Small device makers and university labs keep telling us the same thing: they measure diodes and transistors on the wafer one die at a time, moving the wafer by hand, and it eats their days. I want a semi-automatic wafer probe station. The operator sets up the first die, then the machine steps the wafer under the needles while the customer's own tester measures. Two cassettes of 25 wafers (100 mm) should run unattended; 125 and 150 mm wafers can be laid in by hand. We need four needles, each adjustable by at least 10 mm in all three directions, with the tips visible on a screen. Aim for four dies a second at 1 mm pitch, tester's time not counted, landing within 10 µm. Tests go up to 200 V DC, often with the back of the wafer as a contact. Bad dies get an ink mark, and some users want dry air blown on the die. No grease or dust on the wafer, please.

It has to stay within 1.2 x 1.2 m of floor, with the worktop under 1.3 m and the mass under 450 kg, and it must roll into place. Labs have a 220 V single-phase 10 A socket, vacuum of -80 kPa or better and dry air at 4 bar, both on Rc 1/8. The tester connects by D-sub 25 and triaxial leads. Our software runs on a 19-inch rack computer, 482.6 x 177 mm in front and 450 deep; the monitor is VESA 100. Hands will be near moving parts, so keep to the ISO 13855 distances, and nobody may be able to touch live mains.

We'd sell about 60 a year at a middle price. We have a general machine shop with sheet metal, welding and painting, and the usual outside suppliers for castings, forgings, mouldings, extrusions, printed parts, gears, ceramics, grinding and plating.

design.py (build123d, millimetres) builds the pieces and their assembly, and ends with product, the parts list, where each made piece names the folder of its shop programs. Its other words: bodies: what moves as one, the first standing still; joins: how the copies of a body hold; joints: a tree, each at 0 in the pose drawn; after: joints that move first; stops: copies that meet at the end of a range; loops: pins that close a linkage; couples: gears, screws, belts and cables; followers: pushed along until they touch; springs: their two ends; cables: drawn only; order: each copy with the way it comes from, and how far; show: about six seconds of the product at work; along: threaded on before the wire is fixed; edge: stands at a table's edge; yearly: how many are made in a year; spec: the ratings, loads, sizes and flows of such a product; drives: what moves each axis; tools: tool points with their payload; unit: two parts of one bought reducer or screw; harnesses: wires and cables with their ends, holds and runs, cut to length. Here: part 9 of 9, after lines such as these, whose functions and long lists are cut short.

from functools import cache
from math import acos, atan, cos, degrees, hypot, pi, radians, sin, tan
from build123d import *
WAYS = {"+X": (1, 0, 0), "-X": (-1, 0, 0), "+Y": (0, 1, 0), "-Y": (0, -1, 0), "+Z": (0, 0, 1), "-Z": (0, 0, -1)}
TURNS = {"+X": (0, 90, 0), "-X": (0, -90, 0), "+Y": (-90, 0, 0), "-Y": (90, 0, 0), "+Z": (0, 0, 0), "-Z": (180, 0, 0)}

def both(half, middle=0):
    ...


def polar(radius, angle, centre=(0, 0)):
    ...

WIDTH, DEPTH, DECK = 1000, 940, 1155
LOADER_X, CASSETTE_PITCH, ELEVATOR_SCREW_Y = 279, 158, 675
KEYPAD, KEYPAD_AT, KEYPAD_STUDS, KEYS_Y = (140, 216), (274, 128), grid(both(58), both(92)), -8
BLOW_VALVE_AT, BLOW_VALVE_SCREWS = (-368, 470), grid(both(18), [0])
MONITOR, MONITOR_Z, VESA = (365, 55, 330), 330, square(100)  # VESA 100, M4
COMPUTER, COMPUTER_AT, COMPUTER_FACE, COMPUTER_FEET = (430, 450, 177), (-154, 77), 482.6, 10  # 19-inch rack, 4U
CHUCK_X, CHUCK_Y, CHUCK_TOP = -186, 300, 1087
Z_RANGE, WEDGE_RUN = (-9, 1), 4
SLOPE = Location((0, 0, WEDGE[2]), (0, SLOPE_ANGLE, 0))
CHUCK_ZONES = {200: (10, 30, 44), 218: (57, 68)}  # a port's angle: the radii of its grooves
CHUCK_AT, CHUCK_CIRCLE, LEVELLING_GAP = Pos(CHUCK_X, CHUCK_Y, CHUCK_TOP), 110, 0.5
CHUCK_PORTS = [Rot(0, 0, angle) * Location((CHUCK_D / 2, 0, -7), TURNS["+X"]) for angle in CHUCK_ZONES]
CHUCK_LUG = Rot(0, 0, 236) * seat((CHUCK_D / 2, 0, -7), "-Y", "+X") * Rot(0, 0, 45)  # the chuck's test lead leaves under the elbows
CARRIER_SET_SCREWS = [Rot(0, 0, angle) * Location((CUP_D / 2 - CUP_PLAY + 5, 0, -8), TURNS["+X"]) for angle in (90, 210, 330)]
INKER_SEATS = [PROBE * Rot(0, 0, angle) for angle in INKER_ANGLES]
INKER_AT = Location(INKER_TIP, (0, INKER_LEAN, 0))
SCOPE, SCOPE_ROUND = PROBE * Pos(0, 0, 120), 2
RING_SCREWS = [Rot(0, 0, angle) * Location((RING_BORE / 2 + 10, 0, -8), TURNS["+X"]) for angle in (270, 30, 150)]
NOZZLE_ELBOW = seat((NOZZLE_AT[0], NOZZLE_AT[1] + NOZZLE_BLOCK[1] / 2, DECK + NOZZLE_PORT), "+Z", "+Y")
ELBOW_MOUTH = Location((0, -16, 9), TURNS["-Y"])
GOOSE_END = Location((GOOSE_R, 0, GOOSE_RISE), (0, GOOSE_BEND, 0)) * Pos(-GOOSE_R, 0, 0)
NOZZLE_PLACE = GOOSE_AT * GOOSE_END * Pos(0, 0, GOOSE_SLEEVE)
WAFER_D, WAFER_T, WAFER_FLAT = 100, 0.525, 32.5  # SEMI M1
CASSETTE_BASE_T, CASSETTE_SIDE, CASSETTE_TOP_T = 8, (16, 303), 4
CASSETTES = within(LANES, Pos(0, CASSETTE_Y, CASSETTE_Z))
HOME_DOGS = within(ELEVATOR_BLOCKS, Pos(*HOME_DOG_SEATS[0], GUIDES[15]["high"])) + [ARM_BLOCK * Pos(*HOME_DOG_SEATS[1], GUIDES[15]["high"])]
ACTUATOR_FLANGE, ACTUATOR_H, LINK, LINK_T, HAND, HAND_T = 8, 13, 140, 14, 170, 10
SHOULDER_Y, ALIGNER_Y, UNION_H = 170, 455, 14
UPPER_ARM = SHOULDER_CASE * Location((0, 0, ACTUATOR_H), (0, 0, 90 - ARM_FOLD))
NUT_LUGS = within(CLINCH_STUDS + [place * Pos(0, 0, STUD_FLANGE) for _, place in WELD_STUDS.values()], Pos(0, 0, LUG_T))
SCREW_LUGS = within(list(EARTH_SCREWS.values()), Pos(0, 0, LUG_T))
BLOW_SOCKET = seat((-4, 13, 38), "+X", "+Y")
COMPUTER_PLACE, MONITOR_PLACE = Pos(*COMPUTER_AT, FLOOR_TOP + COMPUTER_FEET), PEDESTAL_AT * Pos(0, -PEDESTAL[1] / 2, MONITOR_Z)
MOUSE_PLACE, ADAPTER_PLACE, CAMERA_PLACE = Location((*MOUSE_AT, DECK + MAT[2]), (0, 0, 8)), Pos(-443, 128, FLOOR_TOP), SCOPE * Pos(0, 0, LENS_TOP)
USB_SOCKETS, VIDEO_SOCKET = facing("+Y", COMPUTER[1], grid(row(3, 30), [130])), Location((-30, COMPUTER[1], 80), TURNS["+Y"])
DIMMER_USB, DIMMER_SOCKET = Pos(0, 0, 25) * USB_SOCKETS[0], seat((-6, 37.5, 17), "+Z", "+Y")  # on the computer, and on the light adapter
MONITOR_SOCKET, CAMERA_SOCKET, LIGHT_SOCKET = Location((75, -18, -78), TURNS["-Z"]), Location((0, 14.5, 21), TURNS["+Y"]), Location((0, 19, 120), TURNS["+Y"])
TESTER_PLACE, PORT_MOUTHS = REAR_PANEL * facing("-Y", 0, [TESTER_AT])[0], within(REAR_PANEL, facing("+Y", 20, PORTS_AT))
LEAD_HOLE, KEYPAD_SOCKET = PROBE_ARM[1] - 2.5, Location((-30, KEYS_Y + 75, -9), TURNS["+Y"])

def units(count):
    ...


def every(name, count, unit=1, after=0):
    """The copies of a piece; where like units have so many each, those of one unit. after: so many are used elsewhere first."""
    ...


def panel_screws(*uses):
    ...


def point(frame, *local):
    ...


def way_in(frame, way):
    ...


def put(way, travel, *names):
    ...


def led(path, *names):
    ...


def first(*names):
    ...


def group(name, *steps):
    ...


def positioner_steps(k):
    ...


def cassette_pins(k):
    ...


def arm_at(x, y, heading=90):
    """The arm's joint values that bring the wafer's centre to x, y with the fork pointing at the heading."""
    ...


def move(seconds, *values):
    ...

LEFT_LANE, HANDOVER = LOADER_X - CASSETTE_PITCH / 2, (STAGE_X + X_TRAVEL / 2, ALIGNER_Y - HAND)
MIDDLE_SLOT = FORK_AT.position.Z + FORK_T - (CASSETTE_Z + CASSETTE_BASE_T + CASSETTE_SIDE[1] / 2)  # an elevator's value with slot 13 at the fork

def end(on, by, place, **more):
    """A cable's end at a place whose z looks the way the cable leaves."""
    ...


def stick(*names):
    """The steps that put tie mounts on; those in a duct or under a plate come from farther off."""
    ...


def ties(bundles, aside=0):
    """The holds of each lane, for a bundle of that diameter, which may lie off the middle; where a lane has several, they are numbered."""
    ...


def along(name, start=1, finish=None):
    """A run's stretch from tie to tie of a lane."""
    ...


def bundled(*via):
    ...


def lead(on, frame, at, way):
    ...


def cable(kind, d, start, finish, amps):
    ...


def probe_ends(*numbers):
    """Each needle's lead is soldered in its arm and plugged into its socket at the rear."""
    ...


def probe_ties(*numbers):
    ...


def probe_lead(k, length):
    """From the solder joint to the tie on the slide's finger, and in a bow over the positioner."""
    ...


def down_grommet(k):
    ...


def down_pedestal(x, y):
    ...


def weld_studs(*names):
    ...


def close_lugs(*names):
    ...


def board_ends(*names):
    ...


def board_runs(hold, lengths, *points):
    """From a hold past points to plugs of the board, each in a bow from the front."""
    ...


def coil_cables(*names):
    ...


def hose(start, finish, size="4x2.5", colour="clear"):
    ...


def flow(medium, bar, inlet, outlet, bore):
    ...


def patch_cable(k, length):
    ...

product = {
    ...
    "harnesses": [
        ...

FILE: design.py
        *[patch_cable(k, 195 if k == 2 else 125) for k in units(10)],

        {"name": "Left deck cables", "after": "Mouse-1",
         "ends": {**probe_ends(3, 4), "light": end("Zoom lens-1", "barrel", SCOPE * LIGHT_SOCKET),
                  "adapter": end("Light adapter-1", "lead", ADAPTER_PLACE * Location((0, 37.5, 8), TURNS["+Y"])),
                  "dimmer": end("Light adapter-1", "USB-C", ADAPTER_PLACE * DIMMER_SOCKET), "usb": end("Computer-1", "USB-A", COMPUTER_PLACE * DIMMER_USB),
                  "blow": end("Blow valve-1", "JST GH 2", Pos(*BLOW_VALVE_AT, DECK) * BLOW_SOCKET), **board_ends("blow"),
                  "air": end("Blow valve-1", "fitting", Pos(*BLOW_VALVE_AT, DECK) * Location((-18, 24, 14), TURNS["+Y"])), "port": end("Air port-1", "fitting", PORT_MOUTHS[1])},
         "holds": {**probe_ties(3, 4), **ties({"left scope": 3, "left deck": 8, "left drop": 8, "left lane": 8, "air lane": 8, "air riser": 4, "blow riser": 4,
                                                "light riser": 3, "light floor": 3, "light side": 5})},
         "runs": [[*probe_lead(3, 322), [-300, 500, 1200], "left deck"], [*probe_lead(4, 385), [-318, 430, 1215], [-328, 500, 1185], [-375, 528, 1168], "left deck"],
                  ["light", 140, [-208, 428, 1385], [-227, 445, 1345], "left scope", 280, [-245, 452, 1250], [-300, 480, 1220], [-350, 520, 1180], "left deck"],
                  ["blow", 97, [-375, 515, 1180], "left deck"], ["air", 80, "left deck"],
                  bundled("left deck", 200, *down_grommet(1), *along("left drop"), 330, [-436, 690, 860], [-415, 750, 745], *along("left lane")),
                  ["left drop 1", 330, [-415, 700, 1000], [-340, 820, 1008], "test3"], ["left drop 1", 310, [-422, 705, 1005], [-368, 825, 1010], "test4"],
                  ["left lane 1", 275, [-260, 778, 712], [-205, 808, 712], [-187, 826, 688], *along("light riser"), 225, [-220, 848, 232], "light floor",
                   205, [-410, 822, 194], *along("light side"), 150, "adapter"],
                  ["light side 4", 130, "dimmer"], ["light side 2", 475, [-432, 655, 215], [-340, 685, 310], [-215, 650, 352], "usb"],
                  ["left lane 3", 235, [0, 790, 712], [35, 872, 712], *along("air lane"), 315, [295, 888, 712], [330, 850, 692], [290, 854, 618], *along("air riser"),
                   270, [268, 856, 315], [330, 856, 270], [376, 884, 265], "port"],
                  ["air lane 1", 240, [140, 885, 718], [178, 850, 694], [222, 852, 660], "blow riser"], *board_runs("blow riser", {"blow": 225}, [240, 845, 550], [218, 800, 514])],
         "cables": [*[cable("coax", 1.8, f"needle{k}", f"test{k}", 0.5) for k in (3, 4)], cable("DC power cable", 3, "adapter", "light", 0.25),
                    cable("black USB cable", 3, "usb", "dimmer", 0.05), *coil_cables("blow"), hose("port", "air", colour="black")]},
        {"name": "Right deck cables", "after": "Mouse-1",
         "ends": {**probe_ends(1, 2), "camera": end("Camera-1", "USB-C", CAMERA_PLACE * CAMERA_SOCKET),
                  "mouse": end("Mouse-1", "lead", MOUSE_PLACE * Location((0, 58, 6), TURNS["+Y"])),
                  "keypad": end("Keypad-1", "USB-C", Pos(*KEYPAD_AT, DECK) * KEYPAD_SOCKET),
                  **{f"usb{k}": end("Computer-1", "USB-A", COMPUTER_PLACE * USB_SOCKETS[k - 1]) for k in units(3)},
                  **{f"inker {k}": lead(f"Inker-{k}", INKER_SEATS[k - 1] * INKER_AT, (0, 0, 130), "+Z") for k in units(2)}, **board_ends("inker 1", "inker 2")},
         "holds": {**probe_ties(1, 2), **ties({"right scope": 4, "right deck": 9, "keypad lane": 4, "right drop": 10, "test lane": 4, "usb riser": 8, "right lane": 7}),
                   **ties({"deck lane": 7, "deck riser": 7}, aside=-2.5)},
         "runs": [[*probe_lead(1, 245), [-58, 386, 1215], [-32, 402, 1175], "right deck 1"], [*probe_lead(2, 308), [-90, 500, 1205], "right deck 2"],
                  ["camera", 190, [-188, 426, 1428], [-171, 443, 1375], "right scope", 262, [-150, 458, 1243], [-100, 480, 1220], [-45, 525, 1175], "right deck 2"],
                  ["inker 1", 340, [-204, 298, 1238], [-160, 285, 1240], [-80, 305, 1205], [-32, 375, 1170], "right deck 1"],
                  ["inker 2", 275, [-158, 313, 1236], [-125, 308, 1236], [-68, 322, 1202], [-34, 378, 1170], "right deck 1"],
                  ["mouse", 230, [60, 335, 1162], [-12, 390, 1162], "right deck 1"],
                  bundled(*along("right deck"), 185, *down_grommet(2), *along("right drop")),
                  ["keypad", 220, [222, 250, 1130], [130, 290, 1130], *along("keypad lane"), 245, [95, 675, 1128], [40, 700, 1104], [-8, 680, 1118], "right drop 1"],
                  ["right drop 1", 145, [-48, 655, 1024], "test lane"],
                  ["test lane", 315, [-200, 695, 1008], [-243, 820, 1014], "test1"], ["test lane", 335, [-220, 695, 1008], [-272, 820, 1014], "test2"],
                  bundled("right drop 3", 385, [-45, 690, 775], [-130, 775, 735], [-170, 820, 688], *along("usb riser")),
                  *[["usb riser 2", length, [-172, 800, 370], [COMPUTER_AT[0] + socket.position.X, 660, 325], f"usb{k}"] for k, (socket, length) in enumerate(zip(USB_SOCKETS, (390, 390, 395)), 1)],
                  ["right drop 3", 275, [-20, 690, 755], [-20, 780, 715], "right lane", 135, [5, 905, 702], "deck lane"],
                  bundled("deck lane", 275, [126, 900, 722], [168, 850, 696], [182, 844, 672], [216, 841, 652], "deck riser"),
                  *board_runs("deck riser", {"inker 1": 230, "inker 2": 220}, [238, 832, 555], [218, 805, 518])],
         "cables": [*[cable("coax", 1.8, f"needle{k}", f"test{k}", 0.5) for k in (1, 2)],
                    cable("black USB cable", 4, "camera", "usb1", 0.6), cable("black USB cable", 2.8, "mouse", "usb2", 0.1),
                    cable("black USB cable", 3.5, "keypad", "usb3", 0.1), *coil_cables("inker 1", "inker 2")]},
        {"name": "Video cable", "after": "Mouse-1",
         "ends": {"monitor": end("Monitor-1", "HDMI", MONITOR_PLACE * MONITOR_SOCKET), "computer": end("Computer-1", "HDMI", COMPUTER_PLACE * VIDEO_SOCKET)},
         "holds": ties({"pedestal": 5, "video upper": 5, "video riser": 5}),
         "runs": [["monitor", 335, [-14, 872, 1325], [-13, 920, 1288], [-48, 966, 1286], [-86, 943, 1288], [-92, 900, 1270], "pedestal",
                   380, *down_pedestal(3, -4), [-90, 866, 1045], [-108, 832, 995], [-148, 842, 948], *along("video upper"),
                   165, [-155, 832, 688], *along("video riser"), 345, [-160, 812, 270], [-180, 680, 268], "computer"]],
         "cables": [cable("black HDMI cable", 5, "monitor", "computer", 0.05)]},
        {"name": "Blow hose", "after": "Nozzle elbow-1",
         "ends": {"valve": end("Blow valve-1", "fitting", Pos(*BLOW_VALVE_AT, DECK) * Location((-18, -24, 14), TURNS["-Y"])),
                  "nozzle": end("Nozzle elbow-1", "fitting", NOZZLE_ELBOW * ELBOW_MOUTH)},
         "runs": [["valve", 125, [-398, 408, 1168], [-416, 372, 1165], "nozzle"]],
         "cables": [{"kind": "black PU hose 4x2.5", "d": 4, "from": "valve", "to": "nozzle"}]},
    ],
    "order": [
        # The frame
        first("Post-1"),
        put("+Y", 30, "Side sill-1", "Side rail-1"), put("+Y", 30, "Post-2"),
        put("+X", 30, *every("Sill", 2), *every("Header", 2)), put("+X", 500, "Side sill-3", "Side rail-3"),
        put("+X", 30, "Post-3", "Post-4"), put("+X", 60, "Side sill-2", "Side rail-2"),
        put("-Z", 30, *every("Corner plate", 4)), put("-Y", 110, "Door jamb-1", "Door stop-1"),
        put("-X", 40, *every("Panel tab", 4, 1)), put("+X", 40, *every("Panel tab", 4, 2)), put("+Y", 40, *every("Panel tab", 4, 3)),
        put("+Z", 30, "Table plate-1"), put("+Z", 30, *every("Upper post", 6)), put("+Z", 30, *every("Top rail", 2)),
        put("+Z", 60, "Rear beam-1", "Deck rail-1"), put("+Z", 40, "Deck bearer-1", "Bearer post-1"), put("+Z", 40, *every("Bearer arm", 2)),
        *weld_studs("frame", "post", "sill"),
        *[put("-Z", 30, f"Caster plate-{k}", f"Caster fork-{k}", f"Caster hub-{k}", f"Caster tyre-{k}") for k in units(4)],
        led([[0, 0, -16], [0, -20, 0], [0, 0, -90]], *every("Caster screw", 16)[::2]), led([[0, 0, -16], [0, 20, 0], [0, 0, -90]], *every("Caster screw", 16)[1::2]),
        *[step for k in units(4) for step in (group(f"foot {k}", first(f"Levelling foot-{k}", f"Foot pad-{k}"), put("+Z", 80, f"Foot nut-{k}")),
            put("-Z", 70, f"@foot {k}"))],
        put("-Z", 560, *every("Cable riser", 2)), put("-Z", 60, *every("Riser screw", 2, 3)),
        put("-X", 1000, "Floor-1"), put("+Z", 15, *every("Floor screw", 3, 1)), *[put("+Z", 20, *every("Riser screw", 2, k)) for k in units(2)],
        # Electrics and vacuum set
        group("electrics", first("Partition-1"), put("-X", 25, *every("Earth stud", 3), *every("Board standoff", 4)),
              *close_lugs(*units(3)), put("+X", 25, *every("Partition grommet", 2)),
              put("+X", 20, "DIN rail-1", *every("Cable duct", 2), *every("Servo drive", 2), *every("Small drive", 9), "Mains filter-1", "Interface board-1"),
              put("+X", 15, *panel_screws("rail", "ducts", "drives"), *every("Board screw", 4)),
              put("+X", 20, "Breaker-1", "Contactor-1", "Safety relay-1", "Control supply-1", "Drive supply-1", "Terminal strip-1"), put("+X", 20, "Duct lid-1")),
        led([[3, 0, 0], [0, 900, 0]], "@electrics"), put("-Z", 20, *panel_screws("partition")), put("+Z", 15, *every("Partition foot screw", 3)),
            put("+Z", 15, *every("Floor screw", 3, 2)),
        put("-Z", 20, "Door catch-1", "Door switch-1"), put("-Z", 30, *every("Catch screw", 2), *every("Door switch screw", 2)),
        *close_lugs("frame", "post", "sill", "table front", "table rear", "table left"), put("+Z", 12, *every("Table grommet", 3), "Front grommet-1"), put("-Z", 12, "Beam grommet-1", "Cord grommet-1"),
        group("vacuum set", first("Manifold-1"), put("+Z", 20, *every("Vacuum valve", 4)), put("+Z", 30, *every("Valve screw", 8)),
            put("-Y", 10, *every("Manifold elbow", 4)), put("+X", 15, "Vacuum filter-1"), put("+Z", 10, *every("Grip sensor", 2))),
        put("-Y", 200, "@vacuum set"), put("+Z", 40, *every("Manifold screw", 2)), put("+Z", 10, "Manifold elbow-5"),
        # Base and Y axis
        put("+Z", 20, *every("Rubber mount", 4)), put("-Y", 700, "Base-1"), put("+Z", 130, *every("Base bolt", 4)), *close_lugs("base"),
        put("+Z", 30, *every("Y rail", 2), "Y magnet track-1", "Y scale-1", *every("Axis stop", 2, 1), *every("Limit sensor", 2, 1)),
        put("+Z", 60, *every("Y rail screw", 18), *every("Y track screw", 14), *every("Axis stop screw", 4, 1), *every("Limit sensor screw", 2, 1)),
        put("+Y", 12, "Axis buffer-1"), put("-Y", 12, "Axis buffer-2"), put("-Y", 260, *every("Y block", 2, 1)), put("+Y", 260, *every("Y block", 2, 2)),
        group("y carriage", first("Y carriage-1"), put("-Z", 20, "Y coil-1", "Read head-1", "Limit dog-1"),
            put("+Z", 40, *every("Y coil screw", 4), *every("Y head screw", 4))),
        put("+Z", 80, "@y carriage"), put("+Z", 40, *every("Y block screw", 16)), *stick("y coil", "y rear"),
        # X axis
        put("+Z", 30, *every("X rail", 2), "X magnet track-1", "X scale-1", *every("Axis stop", 2, 2), *every("Limit sensor", 2, 2), "Y chain bracket-1",
            "Chain shelf-1"),
        put("+Z", 60, *every("X rail screw", 14), *every("X track screw", 12), *every("Axis stop screw", 4, 2), *every("Limit sensor screw", 2, 2),
            *every("Chain bracket screw", 2, 1), *every("Chain bracket screw", 3, after=4)),
        put("+X", 12, "Axis buffer-3"), put("-X", 12, "Axis buffer-4"), put("+X", 420, *every("X block", 2, 1)), put("+X", 320, *every("X block", 2, 2)),
        group("x carriage", first("X carriage-1"), put("+Z", 15, *every("Side plate dowel", 2)), put("-Z", 20, "X coil-1", "Read head-2", "Limit dog-2"),
            put("+Z", 40, *every("X carriage screw", 4, after=16), *every("X head screw", 4))),
        put("+Z", 80, "@x carriage"), put("+Z", 30, *every("X carriage screw", 16)),
        # Z, theta and chuck
        put("+Z", 20, *every("Wedge rail", 2), "Sensor shim-1"), put("+Z", 20, "Z home sensor-1"), put("+Z", 20, *every("Wedge rail screw", 8), "Limit sensor screw-5"),
            put("+X", 70, *every("Wedge block", 2)),
        group("wedge", first("Wedge-1"), put("+Z", 20, "Slope rail-1"), put(way_in(SLOPE, "+Z"), 20, *every("Slope rail screw", 4))),
        put("+Z", 40, "@wedge"), put("+Z", 25, *every("Wedge screw", 8)),
        group("lift", first("Lift block-1"), put("-Z", 50, "Slope block-1"), put(way_in(SLOPE, "+Z"), 45, *every("Slope block screw", 4)),
              put("-Y", 20, *every("Lift rail", 2, 1)), put("-Y", 20, *every("Lift rail screw", 6, 1)), put("+Y", 20, *every("Lift rail", 2, 2)),
                  put("+Y", 20, *every("Lift rail screw", 6, 2))),
        put(way_in(SLOPE, "-X"), 55, "@lift"), put("-X", 100, "Z motor-1", "Z ball screw-1", "Z ball nut-1"), put("-X", 30, *every("Z nut screw", 4)),
        put("+Z", 70, "Z motor wall-1"), put("+Z", 25, *every("Z wall screw", 2)), put("+X", 18, *every("Z motor screw", 4)),
            put("+Z", 70, *every("Lift guide block", 4)),
        put("+X", 12, "Wedge buffer-1"), group("wedge stop", first("Wedge stop-1"), put("-X", 12, "Wedge buffer-2")),
        put("+Z", 30, "@wedge stop"), put("+Z", 40, *every("Wedge stop screw", 2)),
        put("+Z", 100, *every("Z side plate", 2)), put("+Z", 25, *every("Z wall screw", 2, 2)),
        put("-Y", 25, *every("Lift guide screw", 8, 1)), put("+Y", 25, *every("Lift guide screw", 8, 2)), put("+Z", 25, *every("Z wall screw", 2, 3)),
        group("pin bridge", first("Pin bridge-1"), put("+Z", 15, "Pin post-1")), put("+Z", 50, "@pin bridge"), put("+Z", 55, *every("Bridge screw", 2)),
        put("+Y", 30, "X chain bracket-1"), put("+Z", 15, *every("Chain bracket screw", 2, 2)),
        group("lift plate", first("Theta motor-1", "Theta shaft-1"), put("+Z", 30, "Theta pinion-1"), put("+X", 10, "Theta pinion screw-1"),
            put("+Z", 40, "Lift plate-1"),
              put("+Z", 20, *every("Theta motor screw", 4)), put("-X", 15, "Theta sensor bracket-1"), put("-X", 20, *every("Fixing screw", 2)),
              put("+Z", 15, "Theta home sensor-1"), put("+Z", 20, "Theta sensor screw-1")),
        put("+Z", 70, "@lift plate"), put("+Z", 40, "Theta outer ring-1", "Theta inner ring-1"), put("+Z", 25, *every("Lift plate screw", 4),
            *every("Theta ring screw", 6)),
        group("theta wheel", first("Theta wheel-1"), put("+Z", 10, *every("Theta spring", 3)), put("+Z", 35, "Theta sprung wheel-1"),
              put("+Z", 15, *every("Sprung wheel screw", 3)), put("-Z", 10, "Theta mark screw-1")),
        put("+Z", 30, "@theta wheel"), put("+Z", 45, *every("Theta wheel screw", 6)), put("+Z", 50, "Stage cover-1"), put("+Z", 15, *every("Stage cover screw", 4)),
        group("lift pins", first("Pin spider-1"), put("+Z", 15, *every("Lift pin", 3))), put("+Z", 30, "@lift pins"),
        group("chuck", first("Chuck carrier-1"), put("-Z", 15, *every("Levelling screw", 3)), put("+Z", 20, "Chuck insulator-1"), put("+Z", 20, "Chuck-1"),
              put("-Z", 25, *every("Chuck screw", 3)),
              *[put(way_in(port, "+Z"), 10, f"Chuck elbow-{k}") for k, port in enumerate(CHUCK_PORTS, 1)],
              put("-Y", 10, "Chuck terminal-1"), put("-Y", 20, "Chuck terminal screw-1"), put(way_in(CHUCK_LUG, "+Z"), 10, "Chuck lead screw-1")),
        put("+Z", 42, "@chuck"), *[put(way_in(place, "+Z"), 10, f"Carrier screw-{k}") for k, place in enumerate(CARRIER_SET_SCREWS, 1)],
        put("-Y", 450, "Y energy chain-1", "Y chain upper run-1", *every("Chain anchor", 2, 1)), put("+Y", 60, "X energy chain-1", "X chain upper run-1",
            *every("Chain anchor", 2, 2)),
        put("+Z", 12, *every("Anchor screw", 4, 1)), put("+Z", 12, *every("Anchor screw", 4, 2)),
        # The loader is built on its plate and slid in from the front
        group("loader", first("Loader plate-1"), put("+Z", 20, "Elevator wall-1", "Arm wall-1", "Aligner post-1"), put("+Z", 20, *every("Loader rib", 3)),
              put("-Z", 25, *every("Loader foot screw", 14)), put("-Y", 40, *every("Rib screw", 4)), put("+Y", 40, *every("Rib screw", 2, 3)),
              put("-Y", 20, *every("Elevator rail", 2), *every("Loader home sensor", 2)), put("-Y", 25, *every("Loader rail screw", 12),
                  *every("Limit sensor screw", 2, after=5)),
              group("arm drive", first("Arm motor bracket-1"), put("+Y", 50, "Arm motor-1", "Arm ball screw-1", "Arm ball nut-1"),
                  put("+Z", 20, *every("Arm motor screw", 4), "Lower buffer-3")),
              put("+Y", 30, "@arm drive"), put("-Y", 30, *every("Arm bracket screw", 2)),
              put("+Z", 110, "Arm rail-1"), put("+Y", 20, "Loader home sensor-3"), put("+Y", 25, *every("Loader rail screw", 2, after=12), "Limit sensor screw-8"),
              put("+Z", 110, *every("Loader block", 3)),
              *[step for k, place in enumerate(HOME_DOGS, 1) for step in (
                  group(f"lift slide {k}", first(f"Lift slide-{k}"), put(way_in(place, "-Z"), 10, f"Home dog-{k}"), put(way_in(place, "+Z"), 25, *every("Home dog screw", 2, k))),
                  put("+Z", 90, f"@lift slide {k}"))],
              put("-Y", 20, *every("Loader block screw", 8)), put("+Y", 20, *every("Loader block screw", 4, 3)),
              put("+Z", 80, "Arm shelf-1"), put("+Z", 25, *every("Lift slide screw", 2, 3)), put("-Z", 45, *every("Arm nut screw", 4)),
              group("arm cap", first("Arm cap-1"), put("-Z", 15, "Axis buffer-5")), put("+Z", 30, "@arm cap"), put("+Z", 25, *every("Cap screw", 2, 3)),
              group("pre-aligner", first("Aligner plate-1"), put("-Z", 40, "Aligner motor-1", "Aligner shaft-1"), put("+Z", 20, *every("Aligner motor screw", 4)),
                    put("+Z", 20, "Aligner chuck-1"), put("+X", 10, "Aligner chuck screw-1")),
              put("+Z", 60, "@pre-aligner"), put("+Z", 25, *every("Aligner plate screw", 2)), put("+Z", 20, "Edge sensor-1"),
                  put("+Z", 15, *every("Edge sensor screw", 2)),
              put("+Z", 50, "Shoulder case-1", "Shoulder output-1"), put("+Z", 25, *every("Shoulder screw", 4)), put("+Z", 20, "Upper arm-1"),
                  put("+Z", 25, *every("Shoulder screw", 6, after=4)),
              put("+Z", 50, "Joint case-1", "Joint output-1"), put("+Z", 25, *every("Joint case screw", 4, 1)), put("+Z", 20, "Forearm-1"),
                  put("+Z", 25, *every("Joint case screw", 6, after=8)),
              put("+Z", 50, "Wrist case-1", "Wrist output-1"), put("+Z", 25, *every("Joint case screw", 4, 2)),
              group("hand", first("Hand-1"), put("-Z", 10, "Hand seal-1")), put("+Z", 20, "@hand"), put("+Z", 20, *every("Hand screw", 6)),
              put("+Y", 10, "Hand plug-1"), group("fork", first("Fork-1"), put("-Z", 10, "Fork tape-1")), put("+Z", 20, "@fork"), put("+Z", 15, *every("Fork screw", 4))),
        put("-Y", 820, "@loader"), put("+Z", 25, *every("Loader bolt", 6)),
        *[step for k in units(2) for step in (
            group(f"elevator drive {k}", first(f"Elevator motor-{k}", f"Elevator ball screw-{k}", f"Elevator ball nut-{k}"), put("+Z", 420, f"Elevator motor plate-{k}"),
                  put("+Z", 20, *every("Elevator motor screw", 4, k), f"Lower buffer-{k}")),
            led([[0, 0, 115], [0, -60, 0], [0, 0, 450]], f"@elevator drive {k}"))],
        put("+Z", 20, *every("Elevator motor screw", 8, after=8)),
        put("+Z", 80, *every("Elevator table", 2)), put("+Z", 25, *every("Lift slide screw", 4), *cassette_pins(1), *cassette_pins(2)),
        led([[0, 0, -40], [0, -60, 0], [420, 0, 0]], *every("Elevator nut screw", 8)),
        *[step for k in units(2) for step in (group(f"cap {k}", first(f"Elevator cap-{k}"), put("-Z", 15, f"Upper buffer-{k}", f"Mapping sensor-{k}"),
                                                    put("-Z", 25, *every("Mapping sensor screw", 2, k))), put("+Z", 30, f"@cap {k}"))],
        put("+Z", 25, *every("Cap screw", 4)), *[put("+Z", 15, f"Top bearing outer-{k}", f"Top bearing inner-{k}") for k in units(2)],
        put("+Z", 340, *every("Grease guard", 2)), put("-Y", 12, *every("Fixing screw", 4, after=2)),
        put("+Z", 15, *every("Guard spacer", 4, after=2)), put("+Z", 30, "Well cover-1"), put("+Z", 15, *every("Shield screw", 4, after=5)), put("-X", 80, "Wafer-1"),
        # Head plate and platen
        put("+Z", 17, *every("Head post", 4)),
        group("head", first("Head plate-1"), put("+Z", 20, "Column-1"), put("-Z", 35, *every("Column bolt", 2))), put("-Y", 700, "@head"),
            put("+Z", 30, *every("Head bolt", 4)),
        put("+Y", 660, "Light shield-1"), put("-X", 15, "Shield screw-1", "Shield screw-2"), put("+Y", 15, "Shield screw-3", "Shield screw-4", "Shield screw-5"),
        put("+Z", 20, *every("Platen spacer", 3)), put("+Z", 30, "Platen-1"), put("+Z", 40, *every("Platen screw", 3)),
        # The upper cable riser, and the drives' cables
        put("+Y", 100, "Upper cable riser-1"), put("+Z", 20, *every("Riser bolt", 2)), put("-Z", 60, *every("Riser screw", 2, 4), *every("Riser nut", 2)),
        *stick("cover", "z unit", "z motor", "base front", "base", "trough", "chuck lead", "stage", "stage hose", "stage floor", "stage drop", "stage duct"),
        put("-Y", 20, "Way cover plate-1"), put("-Y", 15, *panel_screws("way cover")), led([[0, 0, 72], [0, -250, 0]], "Way cover bellows-1"),
        put(way_in(UPPER_ARM, "+X"), 10, "Cable hanger-1"), put(way_in(UPPER_ARM, "+X"), 10, *every("Hanger screw", 2)),
        *stick("hanger", "forearm", "arm wall", "arm foot", "post front", "post back", "post foot", "elevator wall"),
        *stick("loader", "loader hose", "loader floor", "loader drop", "loader duct"),
        *stick("left drop", "left lane", "air lane", "light floor", "light side", "right drop", "test lane", "right lane", "tower beam", "tower lane", "deck lane"),
        *stick("supply floor", "valve floor", "cord duct", "cord window", "cord floor", "cord side", "card floor", "bus floor"),
        # The covers
        group("shell", first("Front shell-1"), put("-X", 20, "Shell cheek-1"), put("+X", 20, "Shell cheek-2"), put("+Z", 80, "Notch sill-1"),
            put("+Z", 80, *every("Notch lip", 2)),
              put("+Y", 300, "Switch pocket-1"), *weld_studs("shell"), *close_lugs("shell"),
              *stick("shell", "shell drop"),
              put("+X", 25, *every("Beam stud", 2, 1)), put("-X", 25, *every("Beam stud", 2, 2)),
              *[led([[x, 0, 0], [0, 0, -40], [0, 280, 0]], f"Beam sensor-{k}") for k, x in enumerate(both(12), 1)],
              put("-X", 10, *every("Beam nut", 2, 1)), put("+X", 10, *every("Beam nut", 2, 2)),
              put("-Y", 50, "Start bezel-1", "Start button-1"), put("-Y", 30, "Stop plate-1"), put("-Y", 50, "Stop bezel-1", "Stop mushroom-1"),
                  put("+Y", 40, "Contact block-1", "Stop contact block-1"),
              put("-Y", 60, "Pressure switch-1", "Pressure display-1"), put("+Y", 50, "Switch clip-1"),
              put("+Z", 30, "Keypad-1"), put("-Z", 15, *every("Keypad nut", 4))),
        led([[0, 0, 22], [0, -320, 0]], "@shell"), put("-X", 15, *every("Shell screw", 6, 1)), put("+X", 15, *every("Shell screw", 6, 2)),
        *stick("panel table", "panel under", "interlock", "switch under", "gauge under", "gauge drop", "relay"),
        group("probe deck", first("Probe deck-1"), put("+Z", 10, *every("Deck grommet", 2)), put("+Z", 20, "Nozzle block-1", "Blow valve-1"),
            put("-Z", 15, *panel_screws("deck fittings"))),
        put("+Z", 220, "@probe deck"),
        group("loader deck", first("Loader deck-1"), put("-Z", 30, *every("Opening collar", 2)), *stick("keypad lane")), put("+Z", 60, "@loader deck"),
        put("-X", 15, *every("Cover lock washer", 5, 1)), put("+X", 15, *every("Cover lock washer", 5, 2)),
        put("-X", 15, *panel_screws("deck left")), put("+X", 15, *panel_screws("deck right")), put("+Y", 15, *panel_screws("deck rear")),
        group("pedestal", first("Pedestal-1"), put("-Z", 20, "Pedestal foot-1")), put("+Z", 30, "@pedestal"),
        put("+Z", 20, "Foot grommet-1", *every("Earth lock washer", 4, after=len(NUT_LUGS + SCREW_LUGS))), put("+Z", 20, *every("Pedestal bolt", 4)),
        put("-Y", 30, "Monitor-1", "Monitor screen-1"), put("+Y", 60, *every("Monitor screw", 4)),
        put("+Z", 30, "Lamp pole-1", "Lamp body-1", "Green lens-1", "Amber lens-1", "Red lens-1", *every("Lamp coupling", 2), "Lamp cap-1"),
            put("+Z", 20, *every("Lamp screw", 3)),
        *stick("left deck", "right deck", "pedestal", "cord pedestal"),
        # Guard, positioners, inkers, nozzle and microscope
        put("+Z", 30, *every("Guard spacer", 2)), put("+Z", 50, "Front guard-1"), put("+Z", 15, *every("Guard screw", 2)),
        *[step for k in units(4) for step in (group(f"positioner {k}", *positioner_steps(k)), put("+Z", 130, f"@positioner {k}"))],
        *[step for k, place in enumerate(INKER_SEATS, 1) for step in (
            group(f"inker {k}", first(f"Inker-{k}"), *[put(way_in(place * INKER_AT, "-Z"), 90, f"Inker {part}-{k}") for part in ("nut", "holder")],
                  put(way_in(place, "-Y"), 8, f"Inker screw-{k}")),
            put("+Z", 130, f"@inker {k}"))],
        put("+Z", 25, *every("Thumb screw", 2)), put("+Y", 10, "Nozzle elbow-1"),
        group("gooseneck", first("Gooseneck-1"), put(way_in(GOOSE_END, "+Z"), 15, "Nozzle-1")), put("+Z", 70, "@gooseneck"),
        group("focus mount", first("Focus block-1"), put("+Z", 60, "Focus gib-1"), put("+X", 20, *every("Gib screw", 2)),
              put("+Y", 30, "Focus pinion-1"), put("+X", 100, "Focus shaft-1"), put("-Y", 25, "Focus pinion screw-1"),
              put("-X", 25, "Focus washer-1"), put("+X", 25, "Focus washer-2"), put("+X", 25, "Friction washer-1"), put("+X", 25, "Focus spring-1"),
              put("-X", 25, "Focus knob-1"), put("+X", 25, "Focus knob-2"), put("-Y", 30, *every("Knob screw", 2)),
              group("focus slide", first("Focus slide-1"), put("+Y", 10, "Focus rack-1"), put("-Y", 30, *every("Rack screw", 2)), put("-Y", 10, "Scope ring-1"),
                    put("+Y", 35, *every("Ring bolt", 2), "Focus stop screw-1")),
              put("-Z", 100, "@focus slide"), put("+Y", 10, "Focus stop screw-2")),
        put("+Z", 100, "@focus mount"), put("+Y", 40, *every("Focus bolt", 4)),
        group("optics", first("Zoom lens-1"), put("-Z", 125, "Lens adapter-1"), put("+Y", 15, "Ring screw-4"), put("+Z", 10, "Camera-1"),
              put("+Z", 190, "Camera tube-1"), put("+Y", 8, "Camera tube screw-1"), put("+Z", 10, "Camera cap-1"), put("+Y", 12, *every("Tube grommet", 2))),
        put("+Z", 130, "@optics"), *[put(way_in(place, "+Z"), 15, f"Ring screw-{k}") for k, place in enumerate(RING_SCREWS, 1)],
        *stick("left scope", "right scope"),
        # What is only set down
        put("-Y", 600, "Computer-1", "Light adapter-1"), put("+Z", 20, "Mouse mat-1"), put("+Z", 20, "Mouse-1"),
        *[step for k in units(2) for step in (
            group(f"cassette {k}", first(f"Cassette base-{k}"), put("+Z", 20, f"Seat pin-{k}", *every("Cassette side", 2, k)), put("-Z", 20, *every("Cassette base screw", 4, k)),
                  put("+Z", 20, f"Cassette top-{k}"), put("+Z", 20, *every("Cassette top screw", 4, k))),
            put("+Z", 130, f"@cassette {k}"))],
        # The backs, the door and the sides go on when the cables are laid
        group("pedestal back", first("Pedestal back-1"), put("+Y", 10, "Pedestal grommet-1")), put("+Y", 40, "@pedestal back"),
        put("-X", 15, *every("Cover lock washer", 2, 1, after=10)), put("+X", 15, *every("Cover lock washer", 2, 2, after=10)),
        put("-X", 15, *every("Pedestal screw", 2, 1)), put("+X", 15, *every("Pedestal screw", 2, 2)),
        group("socket panel", first("Upper rear panel-1"), *weld_studs("socket panel"), *close_lugs("socket panel"),
              put("+Y", 25, *every("Test socket", 5)), put("-Y", 25, *every("Test socket nut", 5))),
        put("+Y", 40, "@socket panel"), put("+Y", 15, *panel_screws("upper rear")),
        group("rear panel", first("Lower rear panel-1"), put("-Y", 30, "Bay baffle-1"), *weld_studs("rear panel"), *close_lugs("rear panel"),
              put("-Y", 20, "Fan-1"), put("-Y", 20, "Fan guard-1"), put("+Y", 40, *every("Fan screw", 4), "Mains inlet-1", "Tester socket-1",
            "Vacuum port-1", "Air port-1"),
              put("-Y", 25, *every("Fan nut", 4), *every("Bulkhead nut", 2)), put("+Y", 12, *every("Socket screw", 4))),
        put("+Y", 100, "@rear panel"), put("+Y", 15, *panel_screws("lower rear")),
        led([[20, 0, 0], [0, -880, 0]], "Duct lid-2"),
        group("door", first("Door pan-1"), put("-Y", 20, "Left door facing-1", "Right door facing-1"), *weld_studs("door"), *close_lugs("door"),
              put("+Z", 25, *every("Key stud", 2)), put("-Z", 25, "Door switch key-1"), put("-Z", 10, *every("Key nut", 2))),
        put("-Y", 30, *every("Door washer", 2)), put("-Y", 60, "@door"), put("+Z", 15, "Door pivot-1"), put("-Z", 15, "Door pivot-2"),
        put("-X", 30, "Upper side panel-1", "Lower side panel-1"), put("-X", 15, *panel_screws("upper left", "lower left")),
        put("+X", 30, "Upper side panel-2", "Lower side panel-2"), put("+X", 15, *panel_screws("upper right", "lower right")),
    ],
    "show": [
        move(0.4, {"z axis": -3}),
        move(1.5, {"x axis": -40, "y axis": 60, "theta": 10, "elevator 1": MIDDLE_SLOT / 2, "pre-aligner": 360}),
        move(0.3, {"z axis": 0}), move(0.3, {"z axis": -3}),
        move(1.2, {"x axis": 10, "theta": 0, "elevator 1": MIDDLE_SLOT}, arm_at(LEFT_LANE, ALIGNER_Y - 5)),
        move(0.3, {"z axis": 0}), move(0.6, {"z axis": Z_RANGE[0]}),
        move(0.8, arm_at(LOADER_X, ALIGNER_Y - 8)),
        move(1.2, {"x axis": HANDOVER[0] - CHUCK_X, "y axis": HANDOVER[1] - CHUCK_Y, "elevator 2": -60}, arm_at(LOADER_X - HAND, HANDOVER[1], 180)),
        move(1.2, {"elevator 2": -120}, arm_at(*HANDOVER, 180)),
        move(0.4, {"arm lift": -6}),
    ],
    "spec": {"size": [WIDTH, DEPTH, DECK + MONITOR_Z + MONITOR[2] / 2], "grams": 390000, "volts": 220, "watts": 1000, "wafer": WAFER_D, "range_c": [20, 30],
             "mates": [["Chuck-1", "wafer chuck 150"], ["Pedestal-1", "VESA 100"],
                       ["Cassette side-1", "wafer slots 100", point(CASSETTES[0], 0, 0, CASSETTE_BASE_T), WAYS["+Z"]]],
             "flows": [flow("air", 4, PORT_MOUTHS[1] * Pos(0, 0, -2), NOZZLE_PLACE * Pos(0, 0, 42), 1.5),
                       *[flow("vacuum", 0.8, CHUCK_AT * Pos(*polar(radii[0], angle), -2), PORT_MOUTHS[0] * Pos(0, 0, -2), 1) for angle, radii in CHUCK_ZONES.items()]]},
}
